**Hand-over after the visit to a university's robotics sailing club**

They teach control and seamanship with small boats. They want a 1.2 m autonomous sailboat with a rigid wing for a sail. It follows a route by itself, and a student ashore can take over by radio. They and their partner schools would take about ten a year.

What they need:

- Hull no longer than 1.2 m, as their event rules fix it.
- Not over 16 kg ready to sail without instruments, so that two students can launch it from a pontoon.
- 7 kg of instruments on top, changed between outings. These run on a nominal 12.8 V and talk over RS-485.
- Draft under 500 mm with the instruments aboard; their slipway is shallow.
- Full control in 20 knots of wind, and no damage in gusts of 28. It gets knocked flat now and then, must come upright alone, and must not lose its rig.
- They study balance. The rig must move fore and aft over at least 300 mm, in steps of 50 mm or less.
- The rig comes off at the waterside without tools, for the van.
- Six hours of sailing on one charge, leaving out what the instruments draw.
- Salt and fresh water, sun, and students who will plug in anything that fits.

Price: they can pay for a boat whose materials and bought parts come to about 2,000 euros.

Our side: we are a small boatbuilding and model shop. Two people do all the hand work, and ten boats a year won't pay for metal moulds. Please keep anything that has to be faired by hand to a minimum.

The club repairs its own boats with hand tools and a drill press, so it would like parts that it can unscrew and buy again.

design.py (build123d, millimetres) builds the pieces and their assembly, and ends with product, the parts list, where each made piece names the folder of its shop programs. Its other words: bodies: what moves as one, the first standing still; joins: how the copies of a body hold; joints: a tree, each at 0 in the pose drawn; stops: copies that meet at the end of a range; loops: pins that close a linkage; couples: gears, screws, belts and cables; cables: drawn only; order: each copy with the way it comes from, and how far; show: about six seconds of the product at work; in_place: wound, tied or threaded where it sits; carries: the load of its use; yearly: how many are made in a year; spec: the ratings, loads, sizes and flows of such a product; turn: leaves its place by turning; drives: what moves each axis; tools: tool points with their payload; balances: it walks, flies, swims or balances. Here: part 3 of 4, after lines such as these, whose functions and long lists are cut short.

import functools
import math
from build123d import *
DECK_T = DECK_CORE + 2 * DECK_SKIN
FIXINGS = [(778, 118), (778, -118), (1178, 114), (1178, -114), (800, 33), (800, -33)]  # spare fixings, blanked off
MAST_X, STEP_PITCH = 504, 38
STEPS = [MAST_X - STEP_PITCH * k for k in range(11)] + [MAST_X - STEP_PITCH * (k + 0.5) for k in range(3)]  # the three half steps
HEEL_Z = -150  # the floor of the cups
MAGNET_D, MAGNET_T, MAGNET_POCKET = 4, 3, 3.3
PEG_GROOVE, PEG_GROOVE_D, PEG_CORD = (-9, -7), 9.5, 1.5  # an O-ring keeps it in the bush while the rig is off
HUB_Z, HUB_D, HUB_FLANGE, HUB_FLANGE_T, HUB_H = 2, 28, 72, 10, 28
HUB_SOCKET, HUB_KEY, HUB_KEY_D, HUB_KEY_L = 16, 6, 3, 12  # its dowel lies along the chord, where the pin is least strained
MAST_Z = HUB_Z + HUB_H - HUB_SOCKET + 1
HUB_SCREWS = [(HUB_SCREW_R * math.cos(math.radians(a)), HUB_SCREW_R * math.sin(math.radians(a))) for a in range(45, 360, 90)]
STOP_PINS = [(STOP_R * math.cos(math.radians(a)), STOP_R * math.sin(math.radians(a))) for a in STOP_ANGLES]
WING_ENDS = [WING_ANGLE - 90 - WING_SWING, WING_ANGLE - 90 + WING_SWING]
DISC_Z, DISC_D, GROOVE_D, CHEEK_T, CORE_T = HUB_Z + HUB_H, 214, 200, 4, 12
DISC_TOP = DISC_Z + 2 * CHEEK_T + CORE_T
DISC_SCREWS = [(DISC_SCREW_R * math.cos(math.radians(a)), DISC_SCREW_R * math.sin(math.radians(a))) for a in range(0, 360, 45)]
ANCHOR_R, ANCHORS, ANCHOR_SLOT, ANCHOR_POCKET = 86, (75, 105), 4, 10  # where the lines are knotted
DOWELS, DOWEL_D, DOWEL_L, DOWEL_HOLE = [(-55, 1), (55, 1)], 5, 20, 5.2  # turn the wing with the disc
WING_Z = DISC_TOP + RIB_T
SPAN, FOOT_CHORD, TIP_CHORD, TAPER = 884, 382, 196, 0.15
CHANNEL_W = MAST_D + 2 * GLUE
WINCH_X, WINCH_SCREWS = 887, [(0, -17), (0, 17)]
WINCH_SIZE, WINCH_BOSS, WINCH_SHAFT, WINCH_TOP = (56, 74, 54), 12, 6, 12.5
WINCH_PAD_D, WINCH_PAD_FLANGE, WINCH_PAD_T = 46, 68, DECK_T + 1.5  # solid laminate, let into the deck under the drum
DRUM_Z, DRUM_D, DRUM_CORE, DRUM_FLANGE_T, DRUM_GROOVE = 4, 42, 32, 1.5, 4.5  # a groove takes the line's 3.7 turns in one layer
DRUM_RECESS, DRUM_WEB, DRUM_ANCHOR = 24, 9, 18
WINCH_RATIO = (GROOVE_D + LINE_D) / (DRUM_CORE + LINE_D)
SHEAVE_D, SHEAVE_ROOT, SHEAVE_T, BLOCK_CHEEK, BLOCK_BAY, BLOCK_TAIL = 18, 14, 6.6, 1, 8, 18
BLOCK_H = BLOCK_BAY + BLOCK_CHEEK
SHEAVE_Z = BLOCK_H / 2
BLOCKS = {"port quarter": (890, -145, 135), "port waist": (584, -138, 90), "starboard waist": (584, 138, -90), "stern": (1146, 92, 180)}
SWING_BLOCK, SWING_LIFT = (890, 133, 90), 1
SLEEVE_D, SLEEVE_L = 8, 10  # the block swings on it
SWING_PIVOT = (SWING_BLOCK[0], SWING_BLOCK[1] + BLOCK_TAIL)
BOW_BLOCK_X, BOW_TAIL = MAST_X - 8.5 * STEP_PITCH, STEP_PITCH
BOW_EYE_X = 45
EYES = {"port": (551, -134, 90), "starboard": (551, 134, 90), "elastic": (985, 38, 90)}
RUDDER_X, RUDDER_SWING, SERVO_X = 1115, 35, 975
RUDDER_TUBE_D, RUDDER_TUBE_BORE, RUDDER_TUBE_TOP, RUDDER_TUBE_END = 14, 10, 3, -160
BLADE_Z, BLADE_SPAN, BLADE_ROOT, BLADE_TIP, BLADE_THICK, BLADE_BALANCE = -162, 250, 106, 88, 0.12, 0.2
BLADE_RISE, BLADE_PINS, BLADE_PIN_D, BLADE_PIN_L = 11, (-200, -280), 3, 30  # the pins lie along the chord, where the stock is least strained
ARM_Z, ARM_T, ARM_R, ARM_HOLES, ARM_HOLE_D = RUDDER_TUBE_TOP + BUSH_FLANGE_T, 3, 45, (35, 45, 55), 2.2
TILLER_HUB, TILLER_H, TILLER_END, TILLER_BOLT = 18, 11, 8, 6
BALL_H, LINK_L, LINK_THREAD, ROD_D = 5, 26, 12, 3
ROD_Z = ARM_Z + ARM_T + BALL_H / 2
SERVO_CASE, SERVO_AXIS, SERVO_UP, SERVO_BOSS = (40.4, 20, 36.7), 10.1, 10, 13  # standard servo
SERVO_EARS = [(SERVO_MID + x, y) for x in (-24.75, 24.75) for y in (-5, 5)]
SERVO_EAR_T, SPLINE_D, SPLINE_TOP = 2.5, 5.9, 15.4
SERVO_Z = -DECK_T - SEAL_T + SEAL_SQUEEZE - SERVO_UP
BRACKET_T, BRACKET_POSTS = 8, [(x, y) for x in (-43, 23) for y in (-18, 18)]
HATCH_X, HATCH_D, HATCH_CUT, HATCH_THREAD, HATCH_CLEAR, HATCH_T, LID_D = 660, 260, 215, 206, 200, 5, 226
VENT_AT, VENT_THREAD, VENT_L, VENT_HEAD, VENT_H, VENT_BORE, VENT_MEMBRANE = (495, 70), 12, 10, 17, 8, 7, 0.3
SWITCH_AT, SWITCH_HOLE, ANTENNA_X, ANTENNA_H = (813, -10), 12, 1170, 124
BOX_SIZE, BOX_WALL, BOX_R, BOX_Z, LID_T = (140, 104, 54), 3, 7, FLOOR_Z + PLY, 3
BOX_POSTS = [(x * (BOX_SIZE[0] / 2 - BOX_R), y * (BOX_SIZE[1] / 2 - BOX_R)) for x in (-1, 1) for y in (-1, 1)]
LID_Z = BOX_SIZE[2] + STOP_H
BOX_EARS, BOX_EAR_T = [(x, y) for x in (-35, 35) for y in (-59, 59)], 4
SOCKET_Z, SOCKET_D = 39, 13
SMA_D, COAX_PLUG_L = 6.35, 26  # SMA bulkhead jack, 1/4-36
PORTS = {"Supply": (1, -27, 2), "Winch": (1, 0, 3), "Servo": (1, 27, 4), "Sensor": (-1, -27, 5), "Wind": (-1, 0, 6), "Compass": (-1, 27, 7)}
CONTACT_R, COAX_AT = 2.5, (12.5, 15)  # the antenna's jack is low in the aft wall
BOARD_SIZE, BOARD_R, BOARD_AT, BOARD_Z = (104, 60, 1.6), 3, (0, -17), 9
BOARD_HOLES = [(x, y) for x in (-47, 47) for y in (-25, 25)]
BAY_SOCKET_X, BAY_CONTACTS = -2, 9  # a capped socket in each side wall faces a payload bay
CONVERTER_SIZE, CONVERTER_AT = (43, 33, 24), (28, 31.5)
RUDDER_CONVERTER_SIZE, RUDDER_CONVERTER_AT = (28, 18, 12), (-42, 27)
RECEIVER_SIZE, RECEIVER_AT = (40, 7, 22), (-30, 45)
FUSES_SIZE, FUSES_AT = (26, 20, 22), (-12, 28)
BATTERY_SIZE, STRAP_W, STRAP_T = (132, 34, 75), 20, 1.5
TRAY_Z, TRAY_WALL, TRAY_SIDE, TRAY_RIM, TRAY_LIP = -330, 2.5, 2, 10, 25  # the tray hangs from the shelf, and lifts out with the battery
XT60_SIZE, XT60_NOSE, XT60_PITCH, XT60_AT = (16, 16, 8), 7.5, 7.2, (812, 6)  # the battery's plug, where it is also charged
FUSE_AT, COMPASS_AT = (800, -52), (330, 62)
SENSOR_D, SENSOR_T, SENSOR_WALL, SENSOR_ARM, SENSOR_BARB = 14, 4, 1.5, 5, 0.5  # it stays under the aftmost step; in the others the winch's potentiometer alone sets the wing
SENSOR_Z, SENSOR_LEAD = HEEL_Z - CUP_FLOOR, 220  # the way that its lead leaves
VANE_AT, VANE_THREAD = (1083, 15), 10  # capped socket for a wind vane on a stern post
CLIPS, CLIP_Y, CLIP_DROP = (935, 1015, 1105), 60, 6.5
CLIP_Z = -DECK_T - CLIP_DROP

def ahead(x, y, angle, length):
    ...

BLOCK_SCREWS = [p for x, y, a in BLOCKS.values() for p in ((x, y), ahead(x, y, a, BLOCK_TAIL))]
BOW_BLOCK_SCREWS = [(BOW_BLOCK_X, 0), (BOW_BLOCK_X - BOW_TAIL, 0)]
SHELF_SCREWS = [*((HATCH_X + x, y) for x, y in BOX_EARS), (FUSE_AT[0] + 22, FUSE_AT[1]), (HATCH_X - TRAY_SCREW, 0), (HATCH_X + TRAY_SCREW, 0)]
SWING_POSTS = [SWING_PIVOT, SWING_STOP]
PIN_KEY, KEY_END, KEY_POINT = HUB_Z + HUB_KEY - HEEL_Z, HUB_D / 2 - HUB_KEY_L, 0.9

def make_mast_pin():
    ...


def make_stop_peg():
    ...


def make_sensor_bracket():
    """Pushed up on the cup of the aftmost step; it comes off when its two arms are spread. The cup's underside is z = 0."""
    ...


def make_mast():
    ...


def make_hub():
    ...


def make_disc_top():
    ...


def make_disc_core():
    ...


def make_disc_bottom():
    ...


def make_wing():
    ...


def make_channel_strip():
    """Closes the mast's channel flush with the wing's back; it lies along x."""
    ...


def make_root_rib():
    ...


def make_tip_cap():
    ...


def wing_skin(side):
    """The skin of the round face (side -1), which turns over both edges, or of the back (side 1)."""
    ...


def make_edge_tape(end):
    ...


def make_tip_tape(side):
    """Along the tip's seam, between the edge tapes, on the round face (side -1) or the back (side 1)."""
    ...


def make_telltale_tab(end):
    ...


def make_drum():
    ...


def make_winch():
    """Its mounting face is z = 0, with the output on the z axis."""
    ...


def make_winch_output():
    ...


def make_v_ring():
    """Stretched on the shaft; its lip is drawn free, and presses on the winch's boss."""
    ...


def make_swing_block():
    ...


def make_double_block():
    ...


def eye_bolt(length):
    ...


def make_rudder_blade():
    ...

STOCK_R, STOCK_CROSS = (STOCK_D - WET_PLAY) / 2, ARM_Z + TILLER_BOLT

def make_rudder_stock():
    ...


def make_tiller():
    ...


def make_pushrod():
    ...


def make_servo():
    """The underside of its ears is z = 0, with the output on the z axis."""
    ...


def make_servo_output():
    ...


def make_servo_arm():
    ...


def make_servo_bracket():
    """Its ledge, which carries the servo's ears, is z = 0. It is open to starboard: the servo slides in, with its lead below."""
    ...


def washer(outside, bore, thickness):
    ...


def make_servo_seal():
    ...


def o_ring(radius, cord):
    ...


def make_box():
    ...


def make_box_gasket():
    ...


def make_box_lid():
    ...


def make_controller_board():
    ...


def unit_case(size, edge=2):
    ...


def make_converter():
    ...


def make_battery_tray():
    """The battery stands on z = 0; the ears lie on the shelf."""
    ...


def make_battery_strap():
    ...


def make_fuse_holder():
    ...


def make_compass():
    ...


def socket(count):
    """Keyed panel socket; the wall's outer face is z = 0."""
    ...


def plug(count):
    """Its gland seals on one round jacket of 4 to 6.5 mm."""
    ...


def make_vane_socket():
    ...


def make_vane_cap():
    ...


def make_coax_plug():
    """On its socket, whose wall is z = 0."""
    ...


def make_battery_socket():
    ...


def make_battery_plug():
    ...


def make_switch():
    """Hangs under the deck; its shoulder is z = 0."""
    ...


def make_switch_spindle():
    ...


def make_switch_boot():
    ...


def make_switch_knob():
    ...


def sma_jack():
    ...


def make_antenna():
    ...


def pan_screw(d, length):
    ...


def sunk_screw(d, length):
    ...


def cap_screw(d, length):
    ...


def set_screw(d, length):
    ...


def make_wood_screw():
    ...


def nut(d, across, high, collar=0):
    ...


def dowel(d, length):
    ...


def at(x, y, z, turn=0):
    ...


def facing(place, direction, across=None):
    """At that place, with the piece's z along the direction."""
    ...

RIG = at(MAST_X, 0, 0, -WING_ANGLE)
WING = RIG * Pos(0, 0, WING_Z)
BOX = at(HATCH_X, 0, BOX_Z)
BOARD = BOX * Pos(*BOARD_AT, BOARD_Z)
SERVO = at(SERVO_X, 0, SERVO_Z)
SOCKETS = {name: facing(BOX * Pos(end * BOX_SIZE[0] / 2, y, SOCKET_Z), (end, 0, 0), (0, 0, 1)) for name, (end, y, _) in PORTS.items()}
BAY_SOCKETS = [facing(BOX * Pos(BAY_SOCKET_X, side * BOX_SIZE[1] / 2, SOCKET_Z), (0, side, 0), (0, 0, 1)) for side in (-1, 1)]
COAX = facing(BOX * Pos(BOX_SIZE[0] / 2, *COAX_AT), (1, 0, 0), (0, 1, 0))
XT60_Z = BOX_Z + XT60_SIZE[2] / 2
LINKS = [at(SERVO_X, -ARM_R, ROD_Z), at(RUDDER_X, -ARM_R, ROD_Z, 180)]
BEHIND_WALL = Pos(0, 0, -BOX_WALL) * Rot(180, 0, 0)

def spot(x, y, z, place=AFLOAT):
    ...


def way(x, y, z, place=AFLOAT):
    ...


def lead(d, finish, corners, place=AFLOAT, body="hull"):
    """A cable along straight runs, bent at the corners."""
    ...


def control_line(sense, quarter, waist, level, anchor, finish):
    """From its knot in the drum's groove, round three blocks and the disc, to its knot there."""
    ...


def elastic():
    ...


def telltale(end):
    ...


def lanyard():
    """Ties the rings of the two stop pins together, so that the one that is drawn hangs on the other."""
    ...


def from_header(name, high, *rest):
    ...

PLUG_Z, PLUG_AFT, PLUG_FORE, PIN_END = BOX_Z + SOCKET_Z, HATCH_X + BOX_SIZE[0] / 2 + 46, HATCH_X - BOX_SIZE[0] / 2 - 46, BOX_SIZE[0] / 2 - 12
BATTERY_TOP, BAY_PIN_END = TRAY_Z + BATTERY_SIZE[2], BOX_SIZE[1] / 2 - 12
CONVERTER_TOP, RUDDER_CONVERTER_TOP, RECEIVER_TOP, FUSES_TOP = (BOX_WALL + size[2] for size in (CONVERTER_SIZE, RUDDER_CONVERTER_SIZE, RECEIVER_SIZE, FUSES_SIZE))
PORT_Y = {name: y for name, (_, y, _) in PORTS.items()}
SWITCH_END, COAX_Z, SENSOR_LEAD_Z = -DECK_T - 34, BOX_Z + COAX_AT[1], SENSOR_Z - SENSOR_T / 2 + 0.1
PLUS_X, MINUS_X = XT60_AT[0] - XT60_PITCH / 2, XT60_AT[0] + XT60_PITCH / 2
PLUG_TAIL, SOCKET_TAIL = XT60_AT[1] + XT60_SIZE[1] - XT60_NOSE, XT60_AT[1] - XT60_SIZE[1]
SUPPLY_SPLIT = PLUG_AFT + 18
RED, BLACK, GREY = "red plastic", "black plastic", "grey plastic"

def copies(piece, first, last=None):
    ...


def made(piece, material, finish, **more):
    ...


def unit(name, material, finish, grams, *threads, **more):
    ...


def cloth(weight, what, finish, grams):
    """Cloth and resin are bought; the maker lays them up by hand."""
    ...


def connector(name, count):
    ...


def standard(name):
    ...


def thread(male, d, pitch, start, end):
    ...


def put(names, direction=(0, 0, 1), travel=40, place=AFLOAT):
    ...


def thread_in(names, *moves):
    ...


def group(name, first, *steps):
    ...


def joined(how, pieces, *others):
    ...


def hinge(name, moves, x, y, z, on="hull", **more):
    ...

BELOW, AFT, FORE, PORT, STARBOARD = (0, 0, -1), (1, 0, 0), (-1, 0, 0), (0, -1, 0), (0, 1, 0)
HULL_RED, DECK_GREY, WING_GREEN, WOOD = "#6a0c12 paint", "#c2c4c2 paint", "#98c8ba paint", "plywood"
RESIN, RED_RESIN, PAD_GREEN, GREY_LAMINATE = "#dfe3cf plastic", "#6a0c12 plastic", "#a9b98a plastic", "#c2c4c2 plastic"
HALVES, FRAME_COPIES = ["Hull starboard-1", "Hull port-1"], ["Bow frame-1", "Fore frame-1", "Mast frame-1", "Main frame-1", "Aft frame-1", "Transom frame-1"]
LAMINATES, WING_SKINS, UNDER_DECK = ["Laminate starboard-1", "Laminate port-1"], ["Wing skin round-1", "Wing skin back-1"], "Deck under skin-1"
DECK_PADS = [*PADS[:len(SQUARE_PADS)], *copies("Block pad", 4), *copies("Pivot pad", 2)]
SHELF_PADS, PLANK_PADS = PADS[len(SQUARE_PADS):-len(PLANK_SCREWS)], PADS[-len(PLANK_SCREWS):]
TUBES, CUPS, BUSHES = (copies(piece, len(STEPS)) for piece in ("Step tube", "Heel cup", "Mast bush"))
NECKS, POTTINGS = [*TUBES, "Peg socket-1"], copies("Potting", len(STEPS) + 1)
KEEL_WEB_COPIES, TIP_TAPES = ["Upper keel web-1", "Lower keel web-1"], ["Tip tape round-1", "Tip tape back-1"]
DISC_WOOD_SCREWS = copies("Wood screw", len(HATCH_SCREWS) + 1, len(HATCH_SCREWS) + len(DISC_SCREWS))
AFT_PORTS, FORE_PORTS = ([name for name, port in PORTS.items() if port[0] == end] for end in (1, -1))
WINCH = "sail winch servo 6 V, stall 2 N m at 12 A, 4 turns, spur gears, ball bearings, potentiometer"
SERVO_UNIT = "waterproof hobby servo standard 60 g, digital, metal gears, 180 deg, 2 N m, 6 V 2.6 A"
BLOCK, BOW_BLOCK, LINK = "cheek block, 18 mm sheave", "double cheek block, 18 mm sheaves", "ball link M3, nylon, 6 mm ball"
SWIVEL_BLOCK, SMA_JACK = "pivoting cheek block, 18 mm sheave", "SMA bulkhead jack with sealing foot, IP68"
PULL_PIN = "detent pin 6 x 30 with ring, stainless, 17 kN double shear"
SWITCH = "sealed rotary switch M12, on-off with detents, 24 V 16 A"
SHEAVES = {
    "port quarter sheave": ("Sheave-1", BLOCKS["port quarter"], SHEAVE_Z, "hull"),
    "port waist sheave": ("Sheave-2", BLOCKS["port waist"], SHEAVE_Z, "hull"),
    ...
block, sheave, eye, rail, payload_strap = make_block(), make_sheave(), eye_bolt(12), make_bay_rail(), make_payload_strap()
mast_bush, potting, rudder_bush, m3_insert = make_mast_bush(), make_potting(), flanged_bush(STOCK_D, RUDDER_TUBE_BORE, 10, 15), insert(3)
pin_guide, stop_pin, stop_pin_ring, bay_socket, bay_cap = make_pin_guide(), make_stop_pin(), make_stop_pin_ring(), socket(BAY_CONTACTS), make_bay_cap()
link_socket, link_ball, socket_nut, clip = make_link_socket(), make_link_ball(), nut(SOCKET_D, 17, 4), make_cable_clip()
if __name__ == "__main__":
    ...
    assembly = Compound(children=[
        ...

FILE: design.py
        RIG * Pos(0, 0, HEEL_Z) * make_mast_pin(),  # Mast pin-1
        RIG * Pos(0, 0, HEEL_Z + MAGNET_POCKET - MAGNET_T) * dowel(MAGNET_D, MAGNET_T),  # Magnet-1
        at(MAST_X - STEP_PITCH, 0, 0) * make_stop_peg(),  # Stop peg-1
        at(MAST_X - STEP_PITCH, 0, sum(PEG_GROOVE) / 2) * o_ring((PEG_GROOVE_D + PEG_CORD) / 2, PEG_CORD),  # Peg O ring-1
        at(MAST_X, 0, SENSOR_Z) * make_sensor_bracket(),  # Sensor bracket-1
        at(MAST_X, 0, SENSOR_Z - SENSOR_T) * dowel(SENSOR_D, SENSOR_T),  # Wing sensor-1
        RIG * Pos(0, 0, MAST_Z) * make_mast(),  # Mast-1
        RIG * Pos(0, 0, HUB_Z) * make_hub(),  # Hub-1
        facing(RIG * Pos(KEY_END, 0, HUB_Z + HUB_KEY), (1, 0, 0)) * dowel(HUB_KEY_D, HUB_KEY_L),  # Hub dowel-1
        RIG * Pos(0, 0, DISC_Z + CHEEK_T) * make_disc_bottom(),  # Disc bottom-1
        RIG * Pos(0, 0, DISC_TOP - CHEEK_T) * make_disc_core(),  # Disc core-1
        RIG * Pos(0, 0, DISC_TOP) * make_disc_top(),  # Disc top-1
        *[RIG * Pos(x, y, DISC_TOP) * pin_guide for x, y in STOP_PINS],  # Pin guide
        *[RIG * Pos(x, y, DISC_TOP) * stop_pin for x, y in STOP_PINS],  # Stop pin
        *[RIG * Pos(x, y, DISC_TOP) * stop_pin_ring for x, y in STOP_PINS],  # Stop pin ring
        *[RIG * Pos(x, y, DISC_TOP) * sunk_screw(4, 30) for x, y in HUB_SCREWS],  # Hub screw
        *[RIG * Pos(x, y, DISC_TOP) * make_wood_screw() for x, y in DISC_SCREWS],  # Wood screw
        *[RIG * Pos(x, y, WING_Z - DOWEL_L) * dowel(DOWEL_D, DOWEL_L) for x, y in DOWELS],  # Wing dowel
        RIG * Pos(0, 0, DISC_TOP) * make_root_rib(),  # Root rib-1
        WING * make_wing(),  # Wing-1
        facing(WING * Pos(0, CHANNEL_W / 2, 0), (0, 1, 0), (0, 0, 1)) * make_channel_strip(),  # Channel strip-1
        WING * Pos(0, 0, SPAN) * make_tip_cap(),  # Tip cap-1
        WING * wing_skin(-1),  # Wing skin round-1
        WING * wing_skin(1),  # Wing skin back-1
        WING * make_edge_tape(-1),  # Edge tape fore-1
        WING * make_edge_tape(1),  # Edge tape aft-1
        WING * make_tip_tape(-1),  # Tip tape round-1
        WING * make_tip_tape(1),  # Tip tape back-1
        WING * make_telltale_tab(-1),  # Telltale tab fore-1
        WING * make_telltale_tab(1),  # Telltale tab aft-1
        at(WINCH_X, 0, -WINCH_PAD_T) * make_winch(),  # Winch-1
        at(WINCH_X, 0, 0) * make_winch_output(),  # Winch output-1
        at(WINCH_X, 0, 0) * make_v_ring(),  # V ring-1
        *[at(WINCH_X + x, y, 0) * sunk_screw(3, 10) for x, y in WINCH_SCREWS],  # Winch screw
        at(WINCH_X, 0, DRUM_Z) * make_drum(),  # Drum-1
        at(WINCH_X, 0, DRUM_Z + DRUM_WEB) * washer(9, 3.2, 0.8),  # Drum washer-1
        at(WINCH_X, 0, DRUM_Z + DRUM_WEB + 0.8) * pan_screw(3, 6),  # Screw M3x6
        *[at(x, y, 0, a) * block for x, y, a in BLOCKS.values()],  # Block
        at(*SWING_BLOCK[:2], SWING_LIFT, SWING_BLOCK[2]) * make_swing_block(),  # Swing block-1
        *[at(x, y, SHEAVE_Z) * sheave for x, y, a in BLOCKS.values()],  # Sheave
        at(*SWING_BLOCK[:2], SWING_LIFT + SHEAVE_Z) * sheave,  # Swing sheave-1
        *[at(x, y, BLOCK_H) * pan_screw(4, 20) for x, y in BLOCK_SCREWS],  # Block screw
        *[at(x, y, z) * washer(10, 5.3, SWING_LIFT) for z in (0, SWING_LIFT + SLEEVE_L) for x, y in SWING_POSTS],  # Pivot washer
        *[at(x, y, SWING_LIFT) * washer(SLEEVE_D, 5.3, SLEEVE_L) for x, y in SWING_POSTS],  # Pivot sleeve
        *[at(x, y, 2 * SWING_LIFT + SLEEVE_L) * pan_screw(5, 25) for x, y in SWING_POSTS],  # Pivot screw
        at(BOW_BLOCK_X, 0, 0, 180) * make_double_block(),  # Bow block-1
        *[at(BOW_BLOCK_X, 0, SHEAVE_Z + k * BLOCK_BAY) * sheave for k in (0, 1)],  # Bow sheave
        *[at(x, y, BLOCK_H + BLOCK_BAY) * pan_screw(4, 35) for x, y in BOW_BLOCK_SCREWS],  # Bow block screw
        at(BOW_EYE_X, 0, 0) * eye_bolt(18),  # Bow eye bolt-1
        *[at(x, y, 0, a) * eye for x, y, a in EYES.values()],  # Eye bolt
        at(RUDDER_X, 0, RUDDER_TUBE_TOP) * rudder_bush,  # Rudder bush-1
        at(RUDDER_X, 0, RUDDER_TUBE_END) * Rot(180, 0, 0) * rudder_bush,  # Rudder bush-2
        at(RUDDER_X, 0, 0) * make_rudder_stock(),  # Rudder stock-1
        at(RUDDER_X, 0, BLADE_Z) * make_rudder_blade(),  # Rudder blade-1
        *[facing(at(RUDDER_X - BLADE_PIN_L / 2, 0, z), (1, 0, 0)) * dowel(BLADE_PIN_D, BLADE_PIN_L) for z in BLADE_PINS],  # Blade pin
        at(RUDDER_X, 0, ARM_Z) * make_tiller(),  # Tiller-1
        facing(at(RUDDER_X - TILLER_HUB / 2, 0, STOCK_CROSS), (-1, 0, 0)) * cap_screw(3, 25),  # Tiller bolt-1
        facing(at(RUDDER_X + TILLER_HUB / 2, 0, STOCK_CROSS), (1, 0, 0), (0, 1, 0)) * nut(3, 5.5, 2.4, 1.6),  # Tiller nut-1
        facing(at(RUDDER_X, STOCK_R + 5, STOCK_CROSS), (0, 1, 0)) * set_screw(4, 5),  # Tiller screw-1
        SERVO * make_servo(),  # Servo-1
        SERVO * make_servo_output(),  # Servo output-1
        SERVO * make_servo_bracket(),  # Servo bracket-1
        SERVO * Pos(0, 0, SERVO_UP) * make_servo_seal(),  # Servo seal-1
        *[SERVO * Pos(x, y, 0) * m3_insert for x, y in SERVO_EARS],  # Insert M3
        *[at(SERVO_X + x, y, -DECK_T) * m3_insert for x, y in BRACKET_POSTS],  # Insert M3
        *[SERVO * Pos(x, y, SERVO_EAR_T) * pan_screw(3, 8) for x, y in SERVO_EARS],  # Screw M3x8
        *[at(SERVO_X + x, y, 0) * washer(7, 3.2, 0.5) for x, y in BRACKET_POSTS],  # Sealing washer
        *[at(SERVO_X + x, y, 0.5) * pan_screw(3, 8) for x, y in BRACKET_POSTS],  # Screw M3x8
        at(SERVO_X, 0, ARM_Z) * make_servo_arm(),  # Servo arm-1
        at(SERVO_X, 0, ARM_Z + ARM_T) * pan_screw(3, 12),  # Arm screw-1
        at((SERVO_X + RUDDER_X) / 2, -ARM_R, ROD_Z) * make_pushrod(),  # Pushrod-1
        *[facing(place * Pos(LINK_L, 0, 0), (1, 0, 0)) * nut(ROD_D, 5.5, 2.4) for place in LINKS],  # Pushrod nut
        *[place * link_socket for place in LINKS],  # Link socket
        *[place * link_ball for place in LINKS],  # Link ball
        *[place * Pos(0, 0, BALL_H / 2) * pan_screw(2, 10) for place in LINKS],  # Link screw
        *[place * Pos(0, 0, ARM_Z - ROD_Z - 1.6) * nut(2, 4, 1.6) for place in LINKS],  # Link nut
        at(HATCH_X, 0, TRAY_Z) * make_battery_tray(),  # Battery tray-1
        at(HATCH_X, 0, TRAY_Z) * unit_case(BATTERY_SIZE, 6),  # Battery-1
        at(HATCH_X, 0, TRAY_Z) * make_battery_strap(),  # Battery strap-1
        at(*XT60_AT, XT60_Z) * make_battery_socket(),  # Battery socket-1
        at(*XT60_AT, XT60_Z) * make_battery_plug(),  # Battery plug-1
        at(*FUSE_AT, BOX_Z) * make_fuse_holder(),  # Fuse holder-1
        *[at(x, y, BOX_Z + BOX_EAR_T) * pan_screw(4, 20) for x, y in SHELF_SCREWS],  # Shelf screw
        BOX * make_box(),  # Box-1
        *[BOARD * Pos(x, y, 0) * m3_insert for x, y in BOARD_HOLES],  # Insert M3
        *[BOX * Pos(x, y, LID_Z) * m3_insert for x, y in BOX_POSTS],  # Insert M3
        BOARD * make_controller_board(),  # Controller board-1
        *[BOARD * Pos(x, y, BOARD_SIZE[2]) * pan_screw(3, 6) for x, y in BOARD_HOLES],  # Screw M3x6
        BOX * Pos(*CONVERTER_AT, BOX_WALL) * make_converter(),  # Converter-1
        BOX * Pos(*RUDDER_CONVERTER_AT, BOX_WALL) * unit_case(RUDDER_CONVERTER_SIZE),  # Rudder converter-1
        BOX * Pos(*RECEIVER_AT, BOX_WALL) * unit_case(RECEIVER_SIZE),  # Receiver-1
        BOX * Pos(*FUSES_AT, BOX_WALL) * unit_case(FUSES_SIZE),  # Drive fuses-1
        SOCKETS["Supply"] * socket(PORTS["Supply"][2]),  # Supply socket-1
        SOCKETS["Winch"] * socket(PORTS["Winch"][2]),  # Winch socket-1
        SOCKETS["Servo"] * socket(PORTS["Servo"][2]),  # Servo socket-1
        SOCKETS["Sensor"] * socket(PORTS["Sensor"][2]),  # Sensor socket-1
        SOCKETS["Wind"] * socket(PORTS["Wind"][2]),  # Wind socket-1
        SOCKETS["Compass"] * socket(PORTS["Compass"][2]),  # Compass socket-1
        SOCKETS["Supply"] * plug(PORTS["Supply"][2]),  # Supply plug-1
        SOCKETS["Winch"] * plug(PORTS["Winch"][2]),  # Winch plug-1
        SOCKETS["Servo"] * plug(PORTS["Servo"][2]),  # Servo plug-1
        SOCKETS["Sensor"] * plug(PORTS["Sensor"][2]),  # Sensor plug-1
        SOCKETS["Wind"] * plug(PORTS["Wind"][2]),  # Wind plug-1
        SOCKETS["Compass"] * plug(PORTS["Compass"][2]),  # Compass plug-1
        *[place * bay_socket for place in BAY_SOCKETS],  # Bay socket
        *[place * bay_cap for place in BAY_SOCKETS],  # Bay cap
        *[place * BEHIND_WALL * socket_nut for place in (*SOCKETS.values(), *BAY_SOCKETS)],  # Socket nut
        COAX * sma_jack(),  # Coax socket-1
        COAX * BEHIND_WALL * nut(SMA_D, 11, 3),  # Coax nut-1
        COAX * make_coax_plug(),  # Coax plug-1
        BOX * Pos(0, 0, BOX_SIZE[2]) * make_box_gasket(),  # Box gasket-1
        BOX * Pos(0, 0, LID_Z) * make_box_lid(),  # Box lid-1
        *[BOX * Pos(x, y, LID_Z + LID_T) * pan_screw(3, 8) for x, y in BOX_POSTS],  # Screw M3x8
        at(*COMPASS_AT, -DECK_T) * make_compass(),  # Compass-1
        *[at(x, CLIP_Y, -DECK_T) * clip for x in CLIPS],  # Cable clip
        at(*SWITCH_AT, -DECK_T) * make_switch(),  # Main switch-1
        at(*SWITCH_AT, -DECK_T) * make_switch_spindle(),  # Switch spindle-1
        at(*SWITCH_AT, 0) * make_switch_boot(),  # Switch boot-1
        at(*SWITCH_AT, 22 - DECK_T) * make_switch_knob(),  # Switch knob-1
        at(ANTENNA_X, 0, 0) * sma_jack(),  # Antenna base-1
        at(ANTENNA_X, 0, -DECK_T - 3) * nut(SMA_D, 11, 3),  # Antenna nut-1
        at(ANTENNA_X, 0, 0) * make_antenna(),  # Antenna-1
        at(*VANE_AT, 0) * make_vane_socket(),  # Vane socket-1
        at(*VANE_AT, -DECK_T - 2.5) * nut(VANE_THREAD, 12, 2.5),  # Vane nut-1
        at(*VANE_AT, 3) * make_vane_cap(),  # Vane cap-1
    ])

product = {
    "name": "Robot sailboat with a cambered wing",
    "yearly": 10,
    "balances": True,  # it floats and is righted by its ballast; ashore it needs a cradle
    "pieces": {
        **made("Hull starboard", "ASA", HULL_RED),
        **made("Hull port", "ASA", HULL_RED),
        **made("Transom", "phenolic laminate", HULL_RED),
        **made("Bow frame", WOOD, WOOD),
        **made("Fore frame", WOOD, WOOD),
        **made("Mast frame", WOOD, WOOD),
        **made("Main frame", WOOD, WOOD),
        **made("Aft frame", WOOD, WOOD),
        **made("Transom frame", WOOD, WOOD),
        **made("Upper keel web", WOOD, WOOD),
        **made("Lower keel web", WOOD, WOOD),
        **made("Bow web", WOOD, WOOD),
        **made("Edge strip", WOOD, WOOD),
        **made("King plank", WOOD, WOOD),
        **made("Step plate", WOOD, WOOD),
        **made("Shelf", WOOD, WOOD),
        **made("Bay rail", WOOD, WOOD),
        **made("Keel floor", WOOD, WOOD),
        **made("Battery tray", "PA12", GREY),
        **made("Rudder block", "PA12", GREY),
        **made("Step tube", "phenolic laminate", GREY_LAMINATE),
        **made("Peg socket", "phenolic laminate", GREY_LAMINATE),
        **made("Heel cup", "phenolic laminate", BLACK),
        **made("Rudder tube", "phenolic laminate", "#e0dcc4 plastic"),
        **made("Deck", WOOD, DECK_GREY),
        **made("Hatch backing", WOOD, WOOD),
        **made("Square pad", "phenolic laminate", PAD_GREEN),
        **made("Block pad", "phenolic laminate", PAD_GREEN),
        **made("Pivot pad", "phenolic laminate", PAD_GREEN),
        **made("Winch pad", "phenolic laminate", DECK_GREY),
        **made("Servo doubler", WOOD, WOOD),
        **made("Mast pin", "stainless steel 316", "stainless steel"),
        **made("Stop peg", "acetal (POM)", BLACK),
        **made("Sensor bracket", "PA12", GREY),
        **made("Mast", "aluminium 6061-T6", "anodised aluminium"),
        **made("Hub", "phenolic laminate", BLACK),
        **made("Pin guide", "phenolic laminate", BLACK),
        **made("Disc bottom", WOOD, "beech"),
        **made("Disc core", WOOD, "beech"),
        **made("Disc top", WOOD, "beech"),
        **made("Root rib", WOOD, WING_GREEN),
        **made("Wing", "foam", "#98c8ba plastic"),
        **made("Channel strip", "foam", "#98c8ba plastic"),
        **made("Tip cap", "ASA", "white plastic"),
        **made("Drum", "acetal (POM)", BLACK),
        **made("Rudder stock", "stainless steel 316", "stainless steel"),
        **made("Rudder blade", "PA12", HULL_RED),
        **made("Tiller", "acetal (POM)", "white plastic"),
        **made("Pushrod", "stainless steel 316", "stainless steel"),
        **made("Servo bracket", "PA12", GREY),
        **made("Servo seal", "rubber EPDM", "black rubber"),
        **made("Box", "PA12", GREY),
        **made("Box gasket", "foam", "black rubber"),
        **made("Box lid", "aluminium 5052-H32", "anodised aluminium"),
        **made("Controller board", "FR4", "green plastic"),
        # Ballast and laminates are made by hand from bought shot, cloth and resin, and aren't sold in these shapes; they are drawn as cured
        "Ballast": unit("lead shot in epoxy resin, 7 kg a litre", "lead", "dark grey plastic", 9320),
        "Laminate starboard": cloth(800, "pigmented, starboard half", RED_RESIN, 615),
        "Laminate port": cloth(800, "pigmented, port half", RED_RESIN, 615),
        "Seam tape": cloth(800, "tape", RESIN, 135),
        "Potting": unit("thickened epoxy resin, painted", "epoxy", DECK_GREY, 0.1),
        "Deck skin": cloth(200, "top of the deck, painted", DECK_GREY, 95),
        "Deck under skin": cloth(200, "under the deck", RESIN, 95),
        "Wing skin round": cloth(125, "round face, painted", WING_GREEN, 72),
        "Wing skin back": cloth(125, "back, painted", WING_GREEN, 70),
        "Edge tape fore": unit("PVC tape, slit to 34 mm", "PVC", "#0f8088 plastic", 9, flexible=True),
        "Edge tape aft": unit("PVC tape, slit to 34 mm, second length", "PVC", "#0f8088 plastic", 9, flexible=True),
        "Tip tape round": unit("PVC tape, slit to 7 mm", "PVC", "#0f8088 plastic", 0.4, flexible=True),
        "Tip tape back": unit("PVC tape, slit to 7 mm, second length", "PVC", "#0f8088 plastic", 0.4, flexible=True),
        "Telltale tab fore": unit("telltale with adhesive tab", "PVC", "#cfc77a plastic", 1, flexible=True),
        "Telltale tab aft": unit("telltale with adhesive tab, second", "PVC", "#cfc77a plastic", 1, flexible=True),
        "Hatch ring": unit("screw-in deck plate 8 inch, ring", "ASA", "white plastic", 145, thread(False, HATCH_THREAD, 4, HATCH_T, -12)),
        "Hatch lid": unit("screw-in deck plate 8 inch, lid with finger wells", "ASA", "white plastic", 188, thread(True, HATCH_THREAD, 4, -1, -13)),
        "Hatch O ring": {"bought": "ORING 212x3", "material": "silicone"},
        "Peg O ring": {"bought": "ORING 9.5x1.5", "material": "rubber EPDM"},
        "Vent": unit("membrane vent M12 x 1 with O-ring, high airflow, 4 litres a minute at 7 kPa, IP68", "PA6", GREY, 2, thread(True, VENT_THREAD, 1, 0, -VENT_L)),
        "Vent nut": unit("panel nut M12 x 1, nylon", "PA6", GREY, 0.3, thread(False, VENT_THREAD, 1, 0, 3)),
        "Socket blank": unit("blanking plug for a 12 mm hole, flat head", "rubber EPDM", "#c2c4c2 rubber", 0.7),
        "Stop pin": unit(PULL_PIN, "stainless steel 316", "stainless steel", 10.4),
        "Stop pin ring": unit(PULL_PIN, "stainless steel 316", "stainless steel", 1),
        "Mast bush": unit("plain bush 12 x 14 x 15, acetal", "acetal (POM)", BLACK, 0.85),
        "Rudder bush": unit("flanged plain bush 8 x 10 x 10, flange 15, acetal", "acetal (POM)", BLACK, 0.55),
        "Magnet": {"bought": "MAGNET 4x3"},  # magnetised across its diameter, and potted against sea water
        "Wing sensor": unit("magnetic angle sensor, potted, 14 bit, pulse-width output, 5 V 15 mA", "epoxy", BLACK, 3),
        "Winch": unit(WINCH, "aluminium", BLACK, 128, *(thread(False, 3, 0.5, (x, y, 0), (x, y, -9)) for x, y in WINCH_SCREWS)),
        "Winch output": unit(WINCH, "stainless steel 316", "stainless steel", 6, thread(False, 3, 0.5, WINCH_TOP, WINCH_TOP - 5.3)),
        "V ring": unit("V-ring shaft seal for a 6 mm shaft", "rubber NBR", "black rubber", 0.2),
        "Block": unit(BLOCK, "stainless steel 316", "stainless steel", 12),
        "Sheave": unit(BLOCK, "acetal (POM)", BLACK, 1.5),
        "Swing block": unit(SWIVEL_BLOCK, "stainless steel 316", "stainless steel", 13),
        "Swing sheave": unit(SWIVEL_BLOCK, "acetal (POM)", BLACK, 1.5),
        "Bow block": unit(BOW_BLOCK, "stainless steel 316", "stainless steel", 25),
        "Bow sheave": unit(BOW_BLOCK, "acetal (POM)", BLACK, 1.5),
        "Eye bolt": unit("eye bolt M4 x 12, stainless A4", "stainless steel 316", "stainless steel", 3, thread(True, 4, 0.7, 0, -12)),
        "Bow eye bolt": unit("eye bolt M4 x 18, stainless A4", "stainless steel 316", "stainless steel", 3.5, thread(True, 4, 0.7, 0, -18)),
        "Servo": unit(SERVO_UNIT, "pa6, glass-filled", BLACK, 58.5),
        "Servo output": unit(SERVO_UNIT, "brass", "brass", 1.7, thread(False, 3, 0.5, SPLINE_TOP, SPLINE_TOP - 7)),
        "Servo arm": unit("offset servo arm 25-tooth, 55 mm, nylon", "PA6-GF30", "white plastic", 3),
        "Link socket": unit(LINK, "PA6", "white plastic", 1, thread(False, 3, 0.5, (LINK_L, 0, 0), (LINK_L - LINK_THREAD, 0, 0))),
        "Link ball": unit(LINK, "stainless steel 316", "stainless steel", 0.7),
        "Battery": unit("LiFePO4 battery pack 4S 32700, 12.8 V 6 Ah, 15 A, with protection board and thermistor", "PVC", "blue plastic", 620),
        "Battery strap": unit("hook-and-loop strap 20 x 350, with buckle", "fabric", "black fabric", 7, flexible=True),
        "Payload strap": unit("hook-and-loop strap 20 x 500, with buckle", "fabric", "black fabric", 10, flexible=True),
        "Battery socket": unit("keyed connector XT60, 30 A, with pins", "PA6", "yellow plastic", 3.3),
        "Battery plug": unit("keyed connector XT60, 30 A, with sleeves", "PA6", "yellow plastic", 3.5),
        "Fuse holder": unit("sealed blade fuse holder with 10 A fuse", "PA6", BLACK, 18),
        "Drive fuses": unit("mini blade fuse block, 2 ways, with 10 A and 3 A fuses", "PA6", BLACK, 14),
        "Converter": unit("step-down converter 12.8 V to 6 V, 20 A peak", "aluminium", "black paint", 45),
        "Rudder converter": unit("step-down converter 12.8 V to 6 V, 5 A", "epoxy", BLACK, 11),
        "Receiver": unit("two-way radio 2.4 GHz, 100 mW: 8 channels summed on one wire (CPPM) with failsafe, and a serial telemetry link, 5 V 150 mA", "ABS", BLACK, 8),
        "Compass": unit("satellite receiver with tilt-compensated compass (3-axis magnetometer, accelerometer and gyro; heading, heel and pitch by I2C), potted, 5 V 80 mA", "ABS", BLACK, 34),
        **{piece: words for name, (_, _, count) in PORTS.items() for piece, words in connector(name, count).items()},
        "Bay socket": unit("keyed panel socket SP13, 9 pins, 3 A, IP68", "PA6", BLACK, 6, thread(True, SOCKET_D, 1, 0, -9), thread(True, SOCKET_D, 1, 2.5, 11)),
        "Bay cap": unit("sealing cap for an SP13 socket", "PA6", BLACK, 1.5, thread(False, SOCKET_D, 1, 4, 11)),
        "Vane socket": unit("sealed panel socket M8, 3 pins, 3 A, IP67", "brass", "nickel", 6, thread(True, VANE_THREAD, 0.75, 0, -12), thread(False, 8, 1, 3, -4)),
        "Vane nut": unit("panel nut M10 x 0.75, brass", "brass", "nickel", 1, thread(False, VANE_THREAD, 0.75, 0, 2.5)),
        "Vane cap": unit("sealing cap for an M8 socket", "PA6", BLACK, 0.5, thread(True, 8, 1, 0, -5)),
        "Socket nut": unit("panel nut M13 x 1, nylon", "PA6", BLACK, 0.6, thread(False, SOCKET_D, 1, 0, 4)),
        "Coax socket": unit(SMA_JACK, "brass", "brass", 7, thread(True, SMA_D, 0.706, 0, -9), thread(True, SMA_D, 0.706, 6, 12)),
        "Coax nut": unit("SMA panel nut 1/4-36", "brass", "brass", 1.8, thread(False, SMA_D, 0.706, 0, 3)),
        "Coax plug": unit("SMA cable plug", "brass", "brass", 3, thread(False, SMA_D, 0.706, 7, 13)),
        "Cable clip": unit("self-adhesive cable clip, 8 mm", "PA6", "white plastic", 1.3),
        "Main switch": unit(SWITCH, "PBT-GF30", BLACK, 24, thread(True, SWITCH_HOLE, 0.75, 0, 14)),
        "Switch spindle": unit(SWITCH, "brass", "brass", 8),
        "Switch boot": unit("sealing nut M12 x 0.75 for a 6 mm spindle", "PA6", BLACK, 4, thread(False, SWITCH_HOLE, 0.75, 0, 12)),
        "Switch knob": unit("push-on knob 15 mm for a 6 mm D-spindle", "ABS", BLACK, 2.5),
        "Antenna base": unit(SMA_JACK, "brass", "#efe9c8 plastic", 7, thread(True, SMA_D, 0.706, 0, -9), thread(True, SMA_D, 0.706, 6, 12)),
        "Antenna nut": unit("SMA panel nut 1/4-36", "brass", "brass", 1.8, thread(False, SMA_D, 0.706, 0, 3)),
        "Antenna": unit("whip antenna 2.4 GHz, SMA, 118 mm", "ABS", BLACK, 12, thread(False, SMA_D, 0.706, 6, 13)),
        "Pivot sleeve": unit("spacer sleeve 5.3 x 8 x 10, bronze", "phosphor bronze", "bronze", 2.5),
        "Fixing washer": unit("large washer ISO7093 M4, 12 x 1, stainless A4", "stainless steel 316", "stainless steel", 0.8),
        "Drum washer": unit("large washer ISO7093 M3, 9 x 0.8, stainless A4", "stainless steel 316", "stainless steel", 0.35),
        "Pivot washer": standard("ISO7089 M5"),
        "Pivot screw": standard("ISO7045 M5x25"),
        "Sealing washer": {"bought": "NYLON M3"},
        # Stainless screws are A4-70. Those without a nylon nut are set with thread locker, or with sealant where they pass the deck.
        "Wood screw": standard("WOOD 3x16"),
        "Fixing screw": standard("ISO7045 M4x12"),
        "Shelf screw": standard("ISO7045 M4x20"),
        "Block screw": standard("ISO7045 M4x20"),
        "Bow block screw": standard("ISO7045 M4x35"),
        "Screw M3x6": standard("ISO7045 M3x6"),
        "Screw M3x8": standard("ISO7045 M3x8"),
        "Arm screw": standard("ISO7045 M3x12"),
        "Link screw": standard("ISO7045 M2x10"),
        "Link nut": standard("ISO4032 M2"),
        "Pushrod nut": standard("ISO4032 M3"),
        "Winch screw": standard("ISO10642 M3x10"),
        "Hub screw": standard("ISO10642 M4x30"),
        "Tiller bolt": standard("ISO4762 M3x25"),
        "Tiller nut": standard("ISO10511 M3"),
        "Tiller screw": standard("ISO4026 M4x5"),
        "Wing dowel": standard("ISO2338 5x20"),
        "Hub dowel": standard("ISO2338 3x12"),
        "Blade pin": standard("ISO2338 3x30"),
        "Insert M3": {"bought": "INSERT M3x6"},
    },
    "bodies": {
        "hull": HALVES,
        "wing": ["Mast pin-1", "Magnet-1", "Mast-1", "Hub-1", "Hub dowel-1", "Disc bottom-1", "Disc core-1", "Disc top-1", *copies("Hub screw", 4), *DISC_WOOD_SCREWS,
                 *copies("Pin guide", 2), *copies("Stop pin", 2), *copies("Stop pin ring", 2), *copies("Wing dowel", 2), "Root rib-1", "Wing-1", "Channel strip-1", "Tip cap-1", *WING_SKINS,
                 "Edge tape fore-1", "Edge tape aft-1", *TIP_TAPES, "Telltale tab fore-1", "Telltale tab aft-1"],
        "drum": ["Winch output-1", "V ring-1", "Drum-1", "Drum washer-1", "Screw M3x6-1"],
        "rudder": ["Rudder stock-1", "Rudder blade-1", *copies("Blade pin", 2), "Tiller-1", "Tiller bolt-1", "Tiller nut-1", "Tiller screw-1", "Link ball-2", "Link screw-2", "Link nut-2"],
        "servo arm": ["Servo output-1", "Servo arm-1", "Arm screw-1", "Link ball-1", "Link screw-1", "Link nut-1"],
        "pushrod": ["Pushrod-1", *copies("Pushrod nut", 2), *copies("Link socket", 2)],
        "swing block": ["Swing block-1"],
        **{name: [sheave[0]] for name, sheave in SHEAVES.items()},
        "switch": ["Switch spindle-1", "Switch knob-1"],
    },
    "joins": [
        *[[half, laminate, "glue"] for half, laminate in zip(HALVES, LAMINATES)],
        *joined("glue", "Hull port-1", "Hull starboard-1"),
        *joined("glue", ["Transom-1", "Seam tape-1", "Keel floor-1", "Ballast-1", *FRAME_COPIES, *KEEL_WEB_COPIES, "Bow web-1", "King plank-1", "Shelf-1", "Rudder block-1", UNDER_DECK], *LAMINATES),
        *joined("glue", KEEL_WEB_COPIES, "Mast frame-1"),
        *joined("glue", "Bow web-1", *FRAME_COPIES[:2]),
        *joined("glue", "Edge strip-1", LAMINATES[0], UNDER_DECK, *FRAME_COPIES),
        *joined("glue", "Edge strip-2", LAMINATES[1], UNDER_DECK, *FRAME_COPIES),
        *joined("glue", ["Deck skin-1", UNDER_DECK, "Winch pad-1", "Rudder tube-1"], "Deck-1"),

        *joined("glue", "King plank-1", UNDER_DECK, *FRAME_COPIES[:3]),
        *joined("glue", "Step plate-1", "Fore frame-1", "Mast frame-1"),
        *joined("glue", "Shelf-1", "Mast frame-1", "Main frame-1"),
        *joined("glue", "Keel floor-1", "Mast frame-1", "Ballast-1"),
        *joined("glue", "Rudder block-1", "Rudder tube-1", "Seam tape-1"),  # the block carries and seals the tube; the shell's edge does neither
        *joined("glue", TUBES, "King plank-1", UNDER_DECK),
        *joined("glue", "Peg socket-1", "King plank-1"),
        *joined("glue", POTTINGS, "Deck-1"),
        *[[potting, neck, "glue"] for potting, neck in zip(POTTINGS, NECKS)],
        *joined("glue", CUPS, "Step plate-1"),
        *[[cup, tube, "glue"] for cup, tube in zip(CUPS, TUBES)],
        *joined("glue", ["Transom-1", *FRAME_COPIES, "Hatch backing-1", "Winch pad-1", "Servo doubler-1", *DECK_PADS], UNDER_DECK),
        *joined("glue", ["Compass-1", *copies("Cable clip", 3)], UNDER_DECK),  # foam tape
        *joined("glue", ["Antenna nut-1", "Vane nut-1", "Vent nut-1"], UNDER_DECK),  # so the sockets and the vent unscrew from above
        *joined("glue", "Transom frame-1", "Transom-1"),
        *joined("glue", [*SHELF_PADS, *copies("Bay rail", 2), "Battery socket-1"], "Shelf-1"),
        *joined("glue", PLANK_PADS, "King plank-1"),
        # These two are screwed, and bedded in a sealant that can be cut
        *joined("glue", "Hatch ring-1", "Deck skin-1"),
        *joined("glue", "Winch-1", "Winch pad-1"),
        # The bushes are sold 0.04 oversize for these bores; they are drawn as fitted
        *[[bush, tube, "press"] for bush, tube in zip(BUSHES, TUBES)],
        *joined("press", copies("Rudder bush", 2), "Rudder tube-1"),
        *joined("glue", ["Magnet-1", "Hub-1", "Hub dowel-1", "Mast-1"], "Mast pin-1"),  # the epoxy also keeps the sea from between steel and aluminium
        *joined("press", "Peg O ring-1", "Stop peg-1", BUSHES[1]),  # rubber, squeezed by a sixth between groove and bush
        *joined("press", "Socket blank-1", "Peg socket-1"),
        *joined("glue", "Wing sensor-1", "Sensor bracket-1"),
        *joined("snap", "Sensor bracket-1", CUPS[0]),
        # The inserts are knurled and melted in
        *joined("press", copies("Insert M3", 8), "Servo bracket-1"),
        *joined("press", copies("Insert M3", 9, 16), "Box-1"),
        *joined("glue", ["Converter-1", "Rudder converter-1", "Receiver-1", "Drive fuses-1"], "Box-1"),  # foam tape
        *joined("glue", ["Disc top-1", "Disc bottom-1"], "Disc core-1"),
        *joined("glue", copies("Pin guide", 2), "Disc bottom-1", "Disc core-1", "Disc top-1"),
        *[[pin, guide, "snap"] for pin, guide in zip(copies("Stop pin", 2), copies("Pin guide", 2))],
        *joined("glue", copies("Wing dowel", 2), "Disc core-1", "Root rib-1"),
        *joined("glue", ["Mast-1", "Root rib-1", "Channel strip-1", "Tip cap-1", *WING_SKINS], "Wing-1"),
        *joined("glue", ["Root rib-1", "Edge tape fore-1", "Edge tape aft-1"], *WING_SKINS),
        *[[tape, skin, "glue"] for tape, skin in zip(TIP_TAPES, WING_SKINS)],
        *joined("glue", "Mast-1", "Root rib-1", "Hub-1"),
        *joined("glue", "Telltale tab fore-1", "Edge tape fore-1"),
        *joined("glue", "Telltale tab aft-1", "Edge tape aft-1"),
        *joined("glue", ["Rudder stock-1", *copies("Blade pin", 2)], "Rudder blade-1"),
        *joined("press", "V ring-1", "Winch output-1"),  # rubber, stretched from a 5 mm bore
        *joined("press", "Servo arm-1", "Servo output-1"),  # splined, and held by its screw
        *joined("press", "Switch knob-1", "Switch spindle-1"),  # a spring clip in the knob grips the flat
        *joined("press", "Battery plug-1", "Battery socket-1"),  # held by its sprung contacts
        *joined("tie", "Battery strap-1", "Battery-1", "Battery tray-1"),  # drawn tight and closed by its hooks
        *joined("tie", copies("Payload strap", 4), "Shelf-1"),
    ],
    "joints": [
        hinge("wing", "wing", MAST_X, 0, 0, range=WING_ENDS),
        hinge("drum", "drum", WINCH_X, 0, 0),  # the wing's range takes 3.7 of its 4 turns
        hinge("rudder", "rudder", RUDDER_X, 0, 0, range=[-RUDDER_SWING, RUDDER_SWING]),
        hinge("servo arm", "servo arm", SERVO_X, 0, 0),
        hinge("pushrod", "pushrod", RUDDER_X, -ARM_R, ROD_Z, on="rudder"),  # both ends are ball links that swing in one plane
        hinge("swing block", "swing block", *SWING_PIVOT, SHEAVE_Z, slack=True),  # the line holds it on its stop; the shock cord draws it aft only to take up slack
        *[hinge(name, name, *place[:2], z, on=on) for name, (_, place, z, on) in SHEAVES.items()],
        hinge("main switch", "switch", *SWITCH_AT, 0, range=[0, 90], holds_by=["Main switch-1", "Switch spindle-1"]),
    ],
    "stops": [{"joint": "wing", "at": end, "between": [pin, "Stop peg-1"]} for end, pin in zip(WING_ENDS, copies("Stop pin", 2))],
    "loops": [{"between": ["pushrod", "servo arm"], "at": spot(SERVO_X, -ARM_R, ROD_Z), "axis": way(0, 0, 1)}],
    "couples": [{"follows": "drum", "drive": "wing", "ratio": WINCH_RATIO, "cable": True}],
    "drives": [
        {"joint": "wing", "by": ["Winch-1", "Winch output-1"], "rated": 3, "peak": 9, "speed": 90},  # 2 N m at stall, 6.1 to 1 by the lines, 76% through three blocks
        {"joint": "rudder", "by": ["Servo-1", "Servo output-1"], "rated": 0.65, "peak": 1.8, "speed": 300},  # 2 N m at stall, 1 to 1 by arm, pushrod and tiller
    ],
    "tools": [{"on": "Shelf-1", "at": spot(HATCH_X, 0, BOX_Z), "payload_kg": 7}],
    # Rails: 12.8 V from the battery, through its plug, the 10 A fuse and the main switch, which cuts everything, to the board (9.3 A with both drives stalled and both bays loaded).
    #   Each drive has its own transistor, shunt, 6 V converter and fuse: 20 A for the winch on J2, 5 A for the rudder on J11. 5 V, 0.35 A from the board's regulator.
    #   The battery's J1 is a JST VH, J2 an XT30, J11 the only two-pin JST XH, and the pulses' J3 and J4 are JST PH, so no lead of one fits another's place.
    #   If the navigator falls silent, the watchdog keeps both drives on and hands them to the radio; if that is silent too, it holds the wing and puts the helm over.
    #   It cuts only a drive that stalls, for 10 s, and then tries it again, backing off first. The rudder's feed is on unless the watchdog pulls it off.
    # Winch (12 A at stall, 4 A rated; own driver and potentiometer): pulses from header J3, by the 3-pin plug and a 1 mm2 lead. Its shunt gives 3.1 V at stall and 1.0 V rated,
    #   and it is cut after 0.5 s over 2 V. Its 10 A fuse is for a short: a stall is 120%, and even 135% takes 0.75 s to open it.
    # Servo (2.6 A at stall, 0.9 A rated; own driver and potentiometer): pulses from J4, by the 4-pin plug. Its shunt gives 3.4 V at stall and 1.2 V rated,
    #   and it is cut after 1 s over 2 V, so that a jam leaves 1.4 W in it. Its 3 A fuse bears the stall. There are no brakes and no fans.
    # Two-way radio: J5, one wire for mode, wing, rudder and the wind as dialled ashore, to both controllers; a coaxial lead to the antenna.
    #   Its serial link brings routes to the navigator, and takes position, battery voltage, currents and the log ashore.
    # Payload bays: J12 and J13, to a capped 9-pin socket each: 12.8 V through a 0.75 A resetting fuse, and an RS-485 bus. A laptop on either loads firmware and routes with the box shut.
    # Satellite receiver, compass and heel: J6, 7-pin plug. Wing sensor: J7, 5-pin plug. Wind vane, where one is shipped: J10, 6-pin plug, deck socket.
    "cables": [
        control_line(-1, (*BLOCKS["port quarter"][:2], SHEAVE_Z), BLOCKS["port waist"], 0, ANCHORS[0], "#a8404c fabric"),
        control_line(1, (*SWING_BLOCK[:2], SWING_LIFT + SHEAVE_Z), BLOCKS["starboard waist"], 1, ANCHORS[1], "white fabric"),
        elastic(),
        telltale(-1),
        telltale(1),
        lanyard(),
        lead(3, RED, [(712, -6, BATTERY_TOP), (712, -6, -200), (750, -6, -190), (784, 24, -160), (784, 24, -120), (784, 48, -108), (PLUS_X, 56, XT60_Z), (PLUS_X, PLUG_TAIL, XT60_Z)]),
        lead(3, BLACK, [(712, 6, BATTERY_TOP), (712, 6, -190), (745, 6, -180), (772, 27, -155), (772, 27, -120), (772, 62, -110), (MINUS_X, 64, XT60_Z), (MINUS_X, PLUG_TAIL, XT60_Z)]),
        lead(3, RED, [(PLUS_X, SOCKET_TAIL, XT60_Z), (PLUS_X, FUSE_AT[1] + 7, XT60_Z)]),
        lead(3, RED, [(*FUSE_AT, BOX_Z + 28), (*FUSE_AT, -60), (SWITCH_AT[0], SWITCH_AT[1] - 6, -60), (SWITCH_AT[0], SWITCH_AT[1] - 6, SWITCH_END)]),
        # The supply is one round two-core cable; its cores leave the jacket under a sealed sleeve, for the switch and the battery's socket
        lead(6, BLACK, [(SUPPLY_SPLIT, PORT_Y["Supply"], PLUG_Z), (PLUG_AFT, PORT_Y["Supply"], PLUG_Z)]),
        lead(2.5, RED, [(SWITCH_AT[0], SWITCH_AT[1] + 6, SWITCH_END), (SWITCH_AT[0], SWITCH_AT[1] + 6, -62), (SWITCH_AT[0], PORT_Y["Supply"], PLUG_Z + 1.3), (SUPPLY_SPLIT, PORT_Y["Supply"], PLUG_Z + 1.3)]),
        lead(2.5, BLACK, [(MINUS_X, SOCKET_TAIL, XT60_Z), (MINUS_X, PORT_Y["Supply"], XT60_Z), (MINUS_X, PORT_Y["Supply"], PLUG_Z - 1.3), (SUPPLY_SPLIT, PORT_Y["Supply"], PLUG_Z - 1.3)]),
        lead(5, GREY, [(WINCH_X - 10, 0, -WINCH_PAD_T - 44), (WINCH_X - 10, 0, PLUG_Z), (PLUG_AFT, PORT_Y["Winch"], PLUG_Z)]),
        lead(4, GREY, [(SERVO_X + SERVO_AXIS - SERVO_CASE[0], 0, SERVO_Z - 20), (924, 0, SERVO_Z - 20), (924, PORT_Y["Servo"], PLUG_Z), (PLUG_AFT, PORT_Y["Servo"], PLUG_Z)]),
        lead(4, GREY, [(COMPASS_AT[0] + 25, COMPASS_AT[1], CLIP_Z), (455, COMPASS_AT[1], CLIP_Z), (490, PORT_Y["Compass"], PLUG_Z), (PLUG_FORE, PORT_Y["Compass"], PLUG_Z)]),
        lead(4, GREY, [(*ahead(MAST_X, 0, SENSOR_LEAD, SENSOR_D / 2), SENSOR_LEAD_Z), *((*ahead(MAST_X, 0, SENSOR_LEAD, 70), z) for z in (SENSOR_LEAD_Z, PLUG_Z)),
                       (500, PORT_Y["Sensor"], PLUG_Z), (PLUG_FORE, PORT_Y["Sensor"], PLUG_Z)]),
        lead(4, GREY, [(*VANE_AT, -15), (*VANE_AT, -70), (930, -35, -70), (850, -64, -70), (570, -64, -70), (530, -64, -104), (530, -18, -104), (520, PORT_Y["Wind"], PLUG_Z), (PLUG_FORE, PORT_Y["Wind"], PLUG_Z)]),
        lead(3, BLACK, [(ANTENNA_X, 0, -14), (ANTENNA_X, 0, -32), (1145, CLIP_Y, CLIP_Z - 4), (1125, CLIP_Y, CLIP_Z), (820, CLIP_Y, CLIP_Z), (805, 45, COAX_Z + 10), (790, COAX_AT[0], COAX_Z),
                        (HATCH_X + BOX_SIZE[0] / 2 + COAX_PLUG_L, COAX_AT[0], COAX_Z)]),
        lead(2, BLACK, [(BOX_SIZE[0] / 2 - 14, *COAX_AT), (46, *COAX_AT), (40, COAX_AT[0], 30), (38, 39, 30), (-14, 39, 30), (-26, RECEIVER_AT[1], 33), (-26, RECEIVER_AT[1], RECEIVER_TOP)], BOX),
        lead(3, RED, from_header("battery", SOCKET_Z, (PIN_END, PORT_Y["Supply"], SOCKET_Z)), BOX),
        lead(3, RED, from_header("converter", 48, (30, 22, 48), (30, 22, CONVERTER_TOP)), BOX),
        lead(3, RED, [(14, 36, CONVERTER_TOP), (14, 36, 35), (-5, 34, 35), (-5, 34, FUSES_TOP)], BOX),
        lead(2.5, RED, [(-5, 22, FUSES_TOP), (-5, 22, SOCKET_Z), (26, 8, SOCKET_Z), (48, 8, SOCKET_Z - 1), (53, 1, SOCKET_Z), (PIN_END, PORT_Y["Winch"], SOCKET_Z)], BOX),
        lead(2, RED, from_header("rudder converter", 28, (-38, -2, 28), (-50, 22, 28), (-50, 22, RUDDER_CONVERTER_TOP)), BOX),
        lead(2, RED, [(-35, 23, RUDDER_CONVERTER_TOP), (-35, 23, 36), (-19, 23, 36), (-19, 23, FUSES_TOP)], BOX),
        lead(2, RED, [(-19, 30, FUSES_TOP), (-19, 30, 46), (30, 31, 46), (46, PORT_Y["Servo"], SOCKET_Z), (PIN_END, PORT_Y["Servo"], SOCKET_Z)], BOX),
        lead(1.3, GREY, from_header("winch", SOCKET_Z - 3, (PIN_END, PORT_Y["Winch"], SOCKET_Z - 3)), BOX),
        lead(1.3, GREY, from_header("servo", 51, (24, PORT_Y["Servo"], 51), (48, PORT_Y["Servo"], SOCKET_Z + 5), (PIN_END, PORT_Y["Servo"], SOCKET_Z + 3)), BOX),
        lead(2.5, GREY, from_header("radio", 41, (-40, RECEIVER_AT[1], 41), (-40, RECEIVER_AT[1], RECEIVER_TOP)), BOX),
        lead(2.5, GREY, from_header("port bay", SOCKET_Z, (-18, -24, SOCKET_Z), (BAY_SOCKET_X, -24, SOCKET_Z), (BAY_SOCKET_X, -BAY_PIN_END, SOCKET_Z)), BOX),
        lead(2.5, GREY, from_header("starboard bay", 50, (-12, 14, 50), (-10, 28, SOCKET_Z), (BAY_SOCKET_X, 33, SOCKET_Z), (BAY_SOCKET_X, BAY_PIN_END, SOCKET_Z)), BOX),
        lead(2.5, GREY, from_header("compass", SOCKET_Z + 6, (-46, PORT_Y["Compass"], SOCKET_Z), (-PIN_END, PORT_Y["Compass"], SOCKET_Z)), BOX),
        lead(2, GREY, from_header("wing sensor", SOCKET_Z, (-PIN_END, PORT_Y["Sensor"], SOCKET_Z)), BOX),
        lead(2, GREY, from_header("wind", SOCKET_Z, (-PIN_END, PORT_Y["Wind"], SOCKET_Z)), BOX),
    ],
    "order": [
        # Each half is laminated while it lies open. The seam tape is laid in the starboard one, and its standing half locates the port one
        {"put": ["Hull starboard-1"]},
        put("Laminate starboard-1", PORT, 200),
        put("Seam tape-1", PORT),
        put("Keel floor-1", PORT, 80),
        *[group(f"step {k}", cup, put(tube)) for k, (cup, tube) in enumerate(zip(CUPS, TUBES), 1)],
        group("sensor", "Sensor bracket-1", put("Wing sensor-1")),
        group("shelf", "Shelf-1", put(SHELF_PADS, BELOW), put([*copies("Bay rail", 2), "Fuse holder-1", "Battery socket-1"]), put("Shelf screw-5"),
              {"put": copies("Payload strap", 4), "in_place": "threaded"}),
        group("plank", "King plank-1", put([*PLANK_PADS, "Peg socket-1"], BELOW)),
        group("skeleton", "Step plate-1",
              thread_in("Mast frame-1", (0, 0, -8), (30, 0, 0)),
              thread_in("Fore frame-1", (0, 0, -8), (-220, 0, 0)),
              put("Bow web-1", FORE), put("Bow frame-1"),
              *[put(f"@step {k}") for k in range(1, len(STEPS) + 1)], put("@sensor", BELOW),
              put("@shelf", AFT), put("Main frame-1", AFT),
              put("@plank"), put(copies("Edge strip", 2)), put(["Aft frame-1", "Transom frame-1"], BELOW)),
        put("@skeleton", travel=490),
        put(KEEL_WEB_COPIES, PORT, 80),
        group("port half", "Hull port-1", put("Laminate port-1", STARBOARD, 200)),
        put("@port half", PORT, 200),
        put("Transom-1", AFT),
        {"put": ["Ballast-1"], "in_place": "poured"},  # by a funnel through the webs and the keel floor, in three batches that cure in turn, with the keel standing in cold water
        put("Rudder block-1", travel=170),
        put("Rudder tube-1", travel=180),
        # All that hangs under the deck is fitted to it on the bench
        group("servo", "Servo bracket-1", put(copies("Insert M3", 8)), put(["Servo-1", "Servo output-1"], STARBOARD), put(copies("Screw M3x8", 4)), put("Servo seal-1")),
        group("deck", "Deck-1", put("Deck skin-1"), put(UNDER_DECK, BELOW),
              put(["Hatch backing-1", "Winch pad-1", "Servo doubler-1", *DECK_PADS, "Compass-1", *copies("Cable clip", 3)], BELOW),
              put(["Antenna base-1", "Vane socket-1", "Vent-1"]), put(["Antenna nut-1", "Vane nut-1", "Vent nut-1"], BELOW),
              put("@servo", BELOW), put(copies("Sealing washer", 4)), put(copies("Screw M3x8", 5, 8)),
              put(["Winch-1", "Winch output-1"], BELOW), put(["V ring-1", *copies("Winch screw", 2)]), put("Drum-1"), put("Drum washer-1"), put("Screw M3x6-1"),
              put(["Main switch-1", "Switch spindle-1"], BELOW), put("Switch boot-1"), put("Switch knob-1")),
        put("@deck", travel=70),  # the tubes' necks enter its holes
        {"put": POTTINGS, "in_place": "poured"},
        put(["Hatch ring-1", *BUSHES, "Socket blank-1", "Rudder bush-1"]),
        put(copies("Wood screw", 6)),
        put("Rudder bush-2", BELOW),
        group("battery", "Battery tray-1", put("Battery-1", travel=220), {"put": ["Battery strap-1"], "in_place": "wound"}),
        put("@battery", travel=360),
        put(copies("Shelf screw", 6, 7), travel=150),
        thread_in("Battery plug-1", (0, 10, 0), (0, 0, 40), (-90, 0, 0), (0, 0, 100)),
        group("box", "Box-1", put(copies("Insert M3", 9, 16)),
              put([*(f"{name} socket-1" for name in AFT_PORTS), "Coax socket-1"], AFT), put([f"{name} socket-1" for name in FORE_PORTS], FORE),
              thread_in([*copies("Socket nut", 3), "Coax nut-1"], (-14, 0, 0), (0, 0, 50)), thread_in(copies("Socket nut", 4, 6), (14, 0, 0), (0, 0, 40)),
              put(["Controller board-1", "Converter-1", "Rudder converter-1", "Receiver-1", "Drive fuses-1"], travel=70), put(copies("Screw M3x6", 2, 5), travel=60),
              put("Bay socket-1", PORT), put("Bay socket-2", STARBOARD), put("Bay cap-1", PORT), put("Bay cap-2", STARBOARD),
              thread_in("Socket nut-7", (0, 14, 0), (0, 0, 40)), thread_in("Socket nut-8", (0, -14, 0), (0, 0, 40)),
              put("Box gasket-1"), put("Box lid-1"), put(copies("Screw M3x8", 9, 12))),
        put("@box", travel=150),
        put(copies("Shelf screw", 4), travel=150),
        thread_in("Coax plug-1", (8, 0, 0), (0, 0, 58), (-70, 0, 0), (0, 0, 70)),
        thread_in([f"{name} plug-1" for name in AFT_PORTS], (8, 0, 0), (0, 0, 40), (-90, 0, 0), (0, 0, 80)),
        thread_in([f"{name} plug-1" for name in FORE_PORTS], (-8, 0, 0), (0, 0, 40), (90, 0, 0), (0, 0, 80)),
        put([*copies("Pivot washer", 2), *copies("Fixing washer", len(FIXINGS)), *copies("Eye bolt", len(EYES)), "Bow eye bolt-1", "Antenna-1", "Vane cap-1"]),
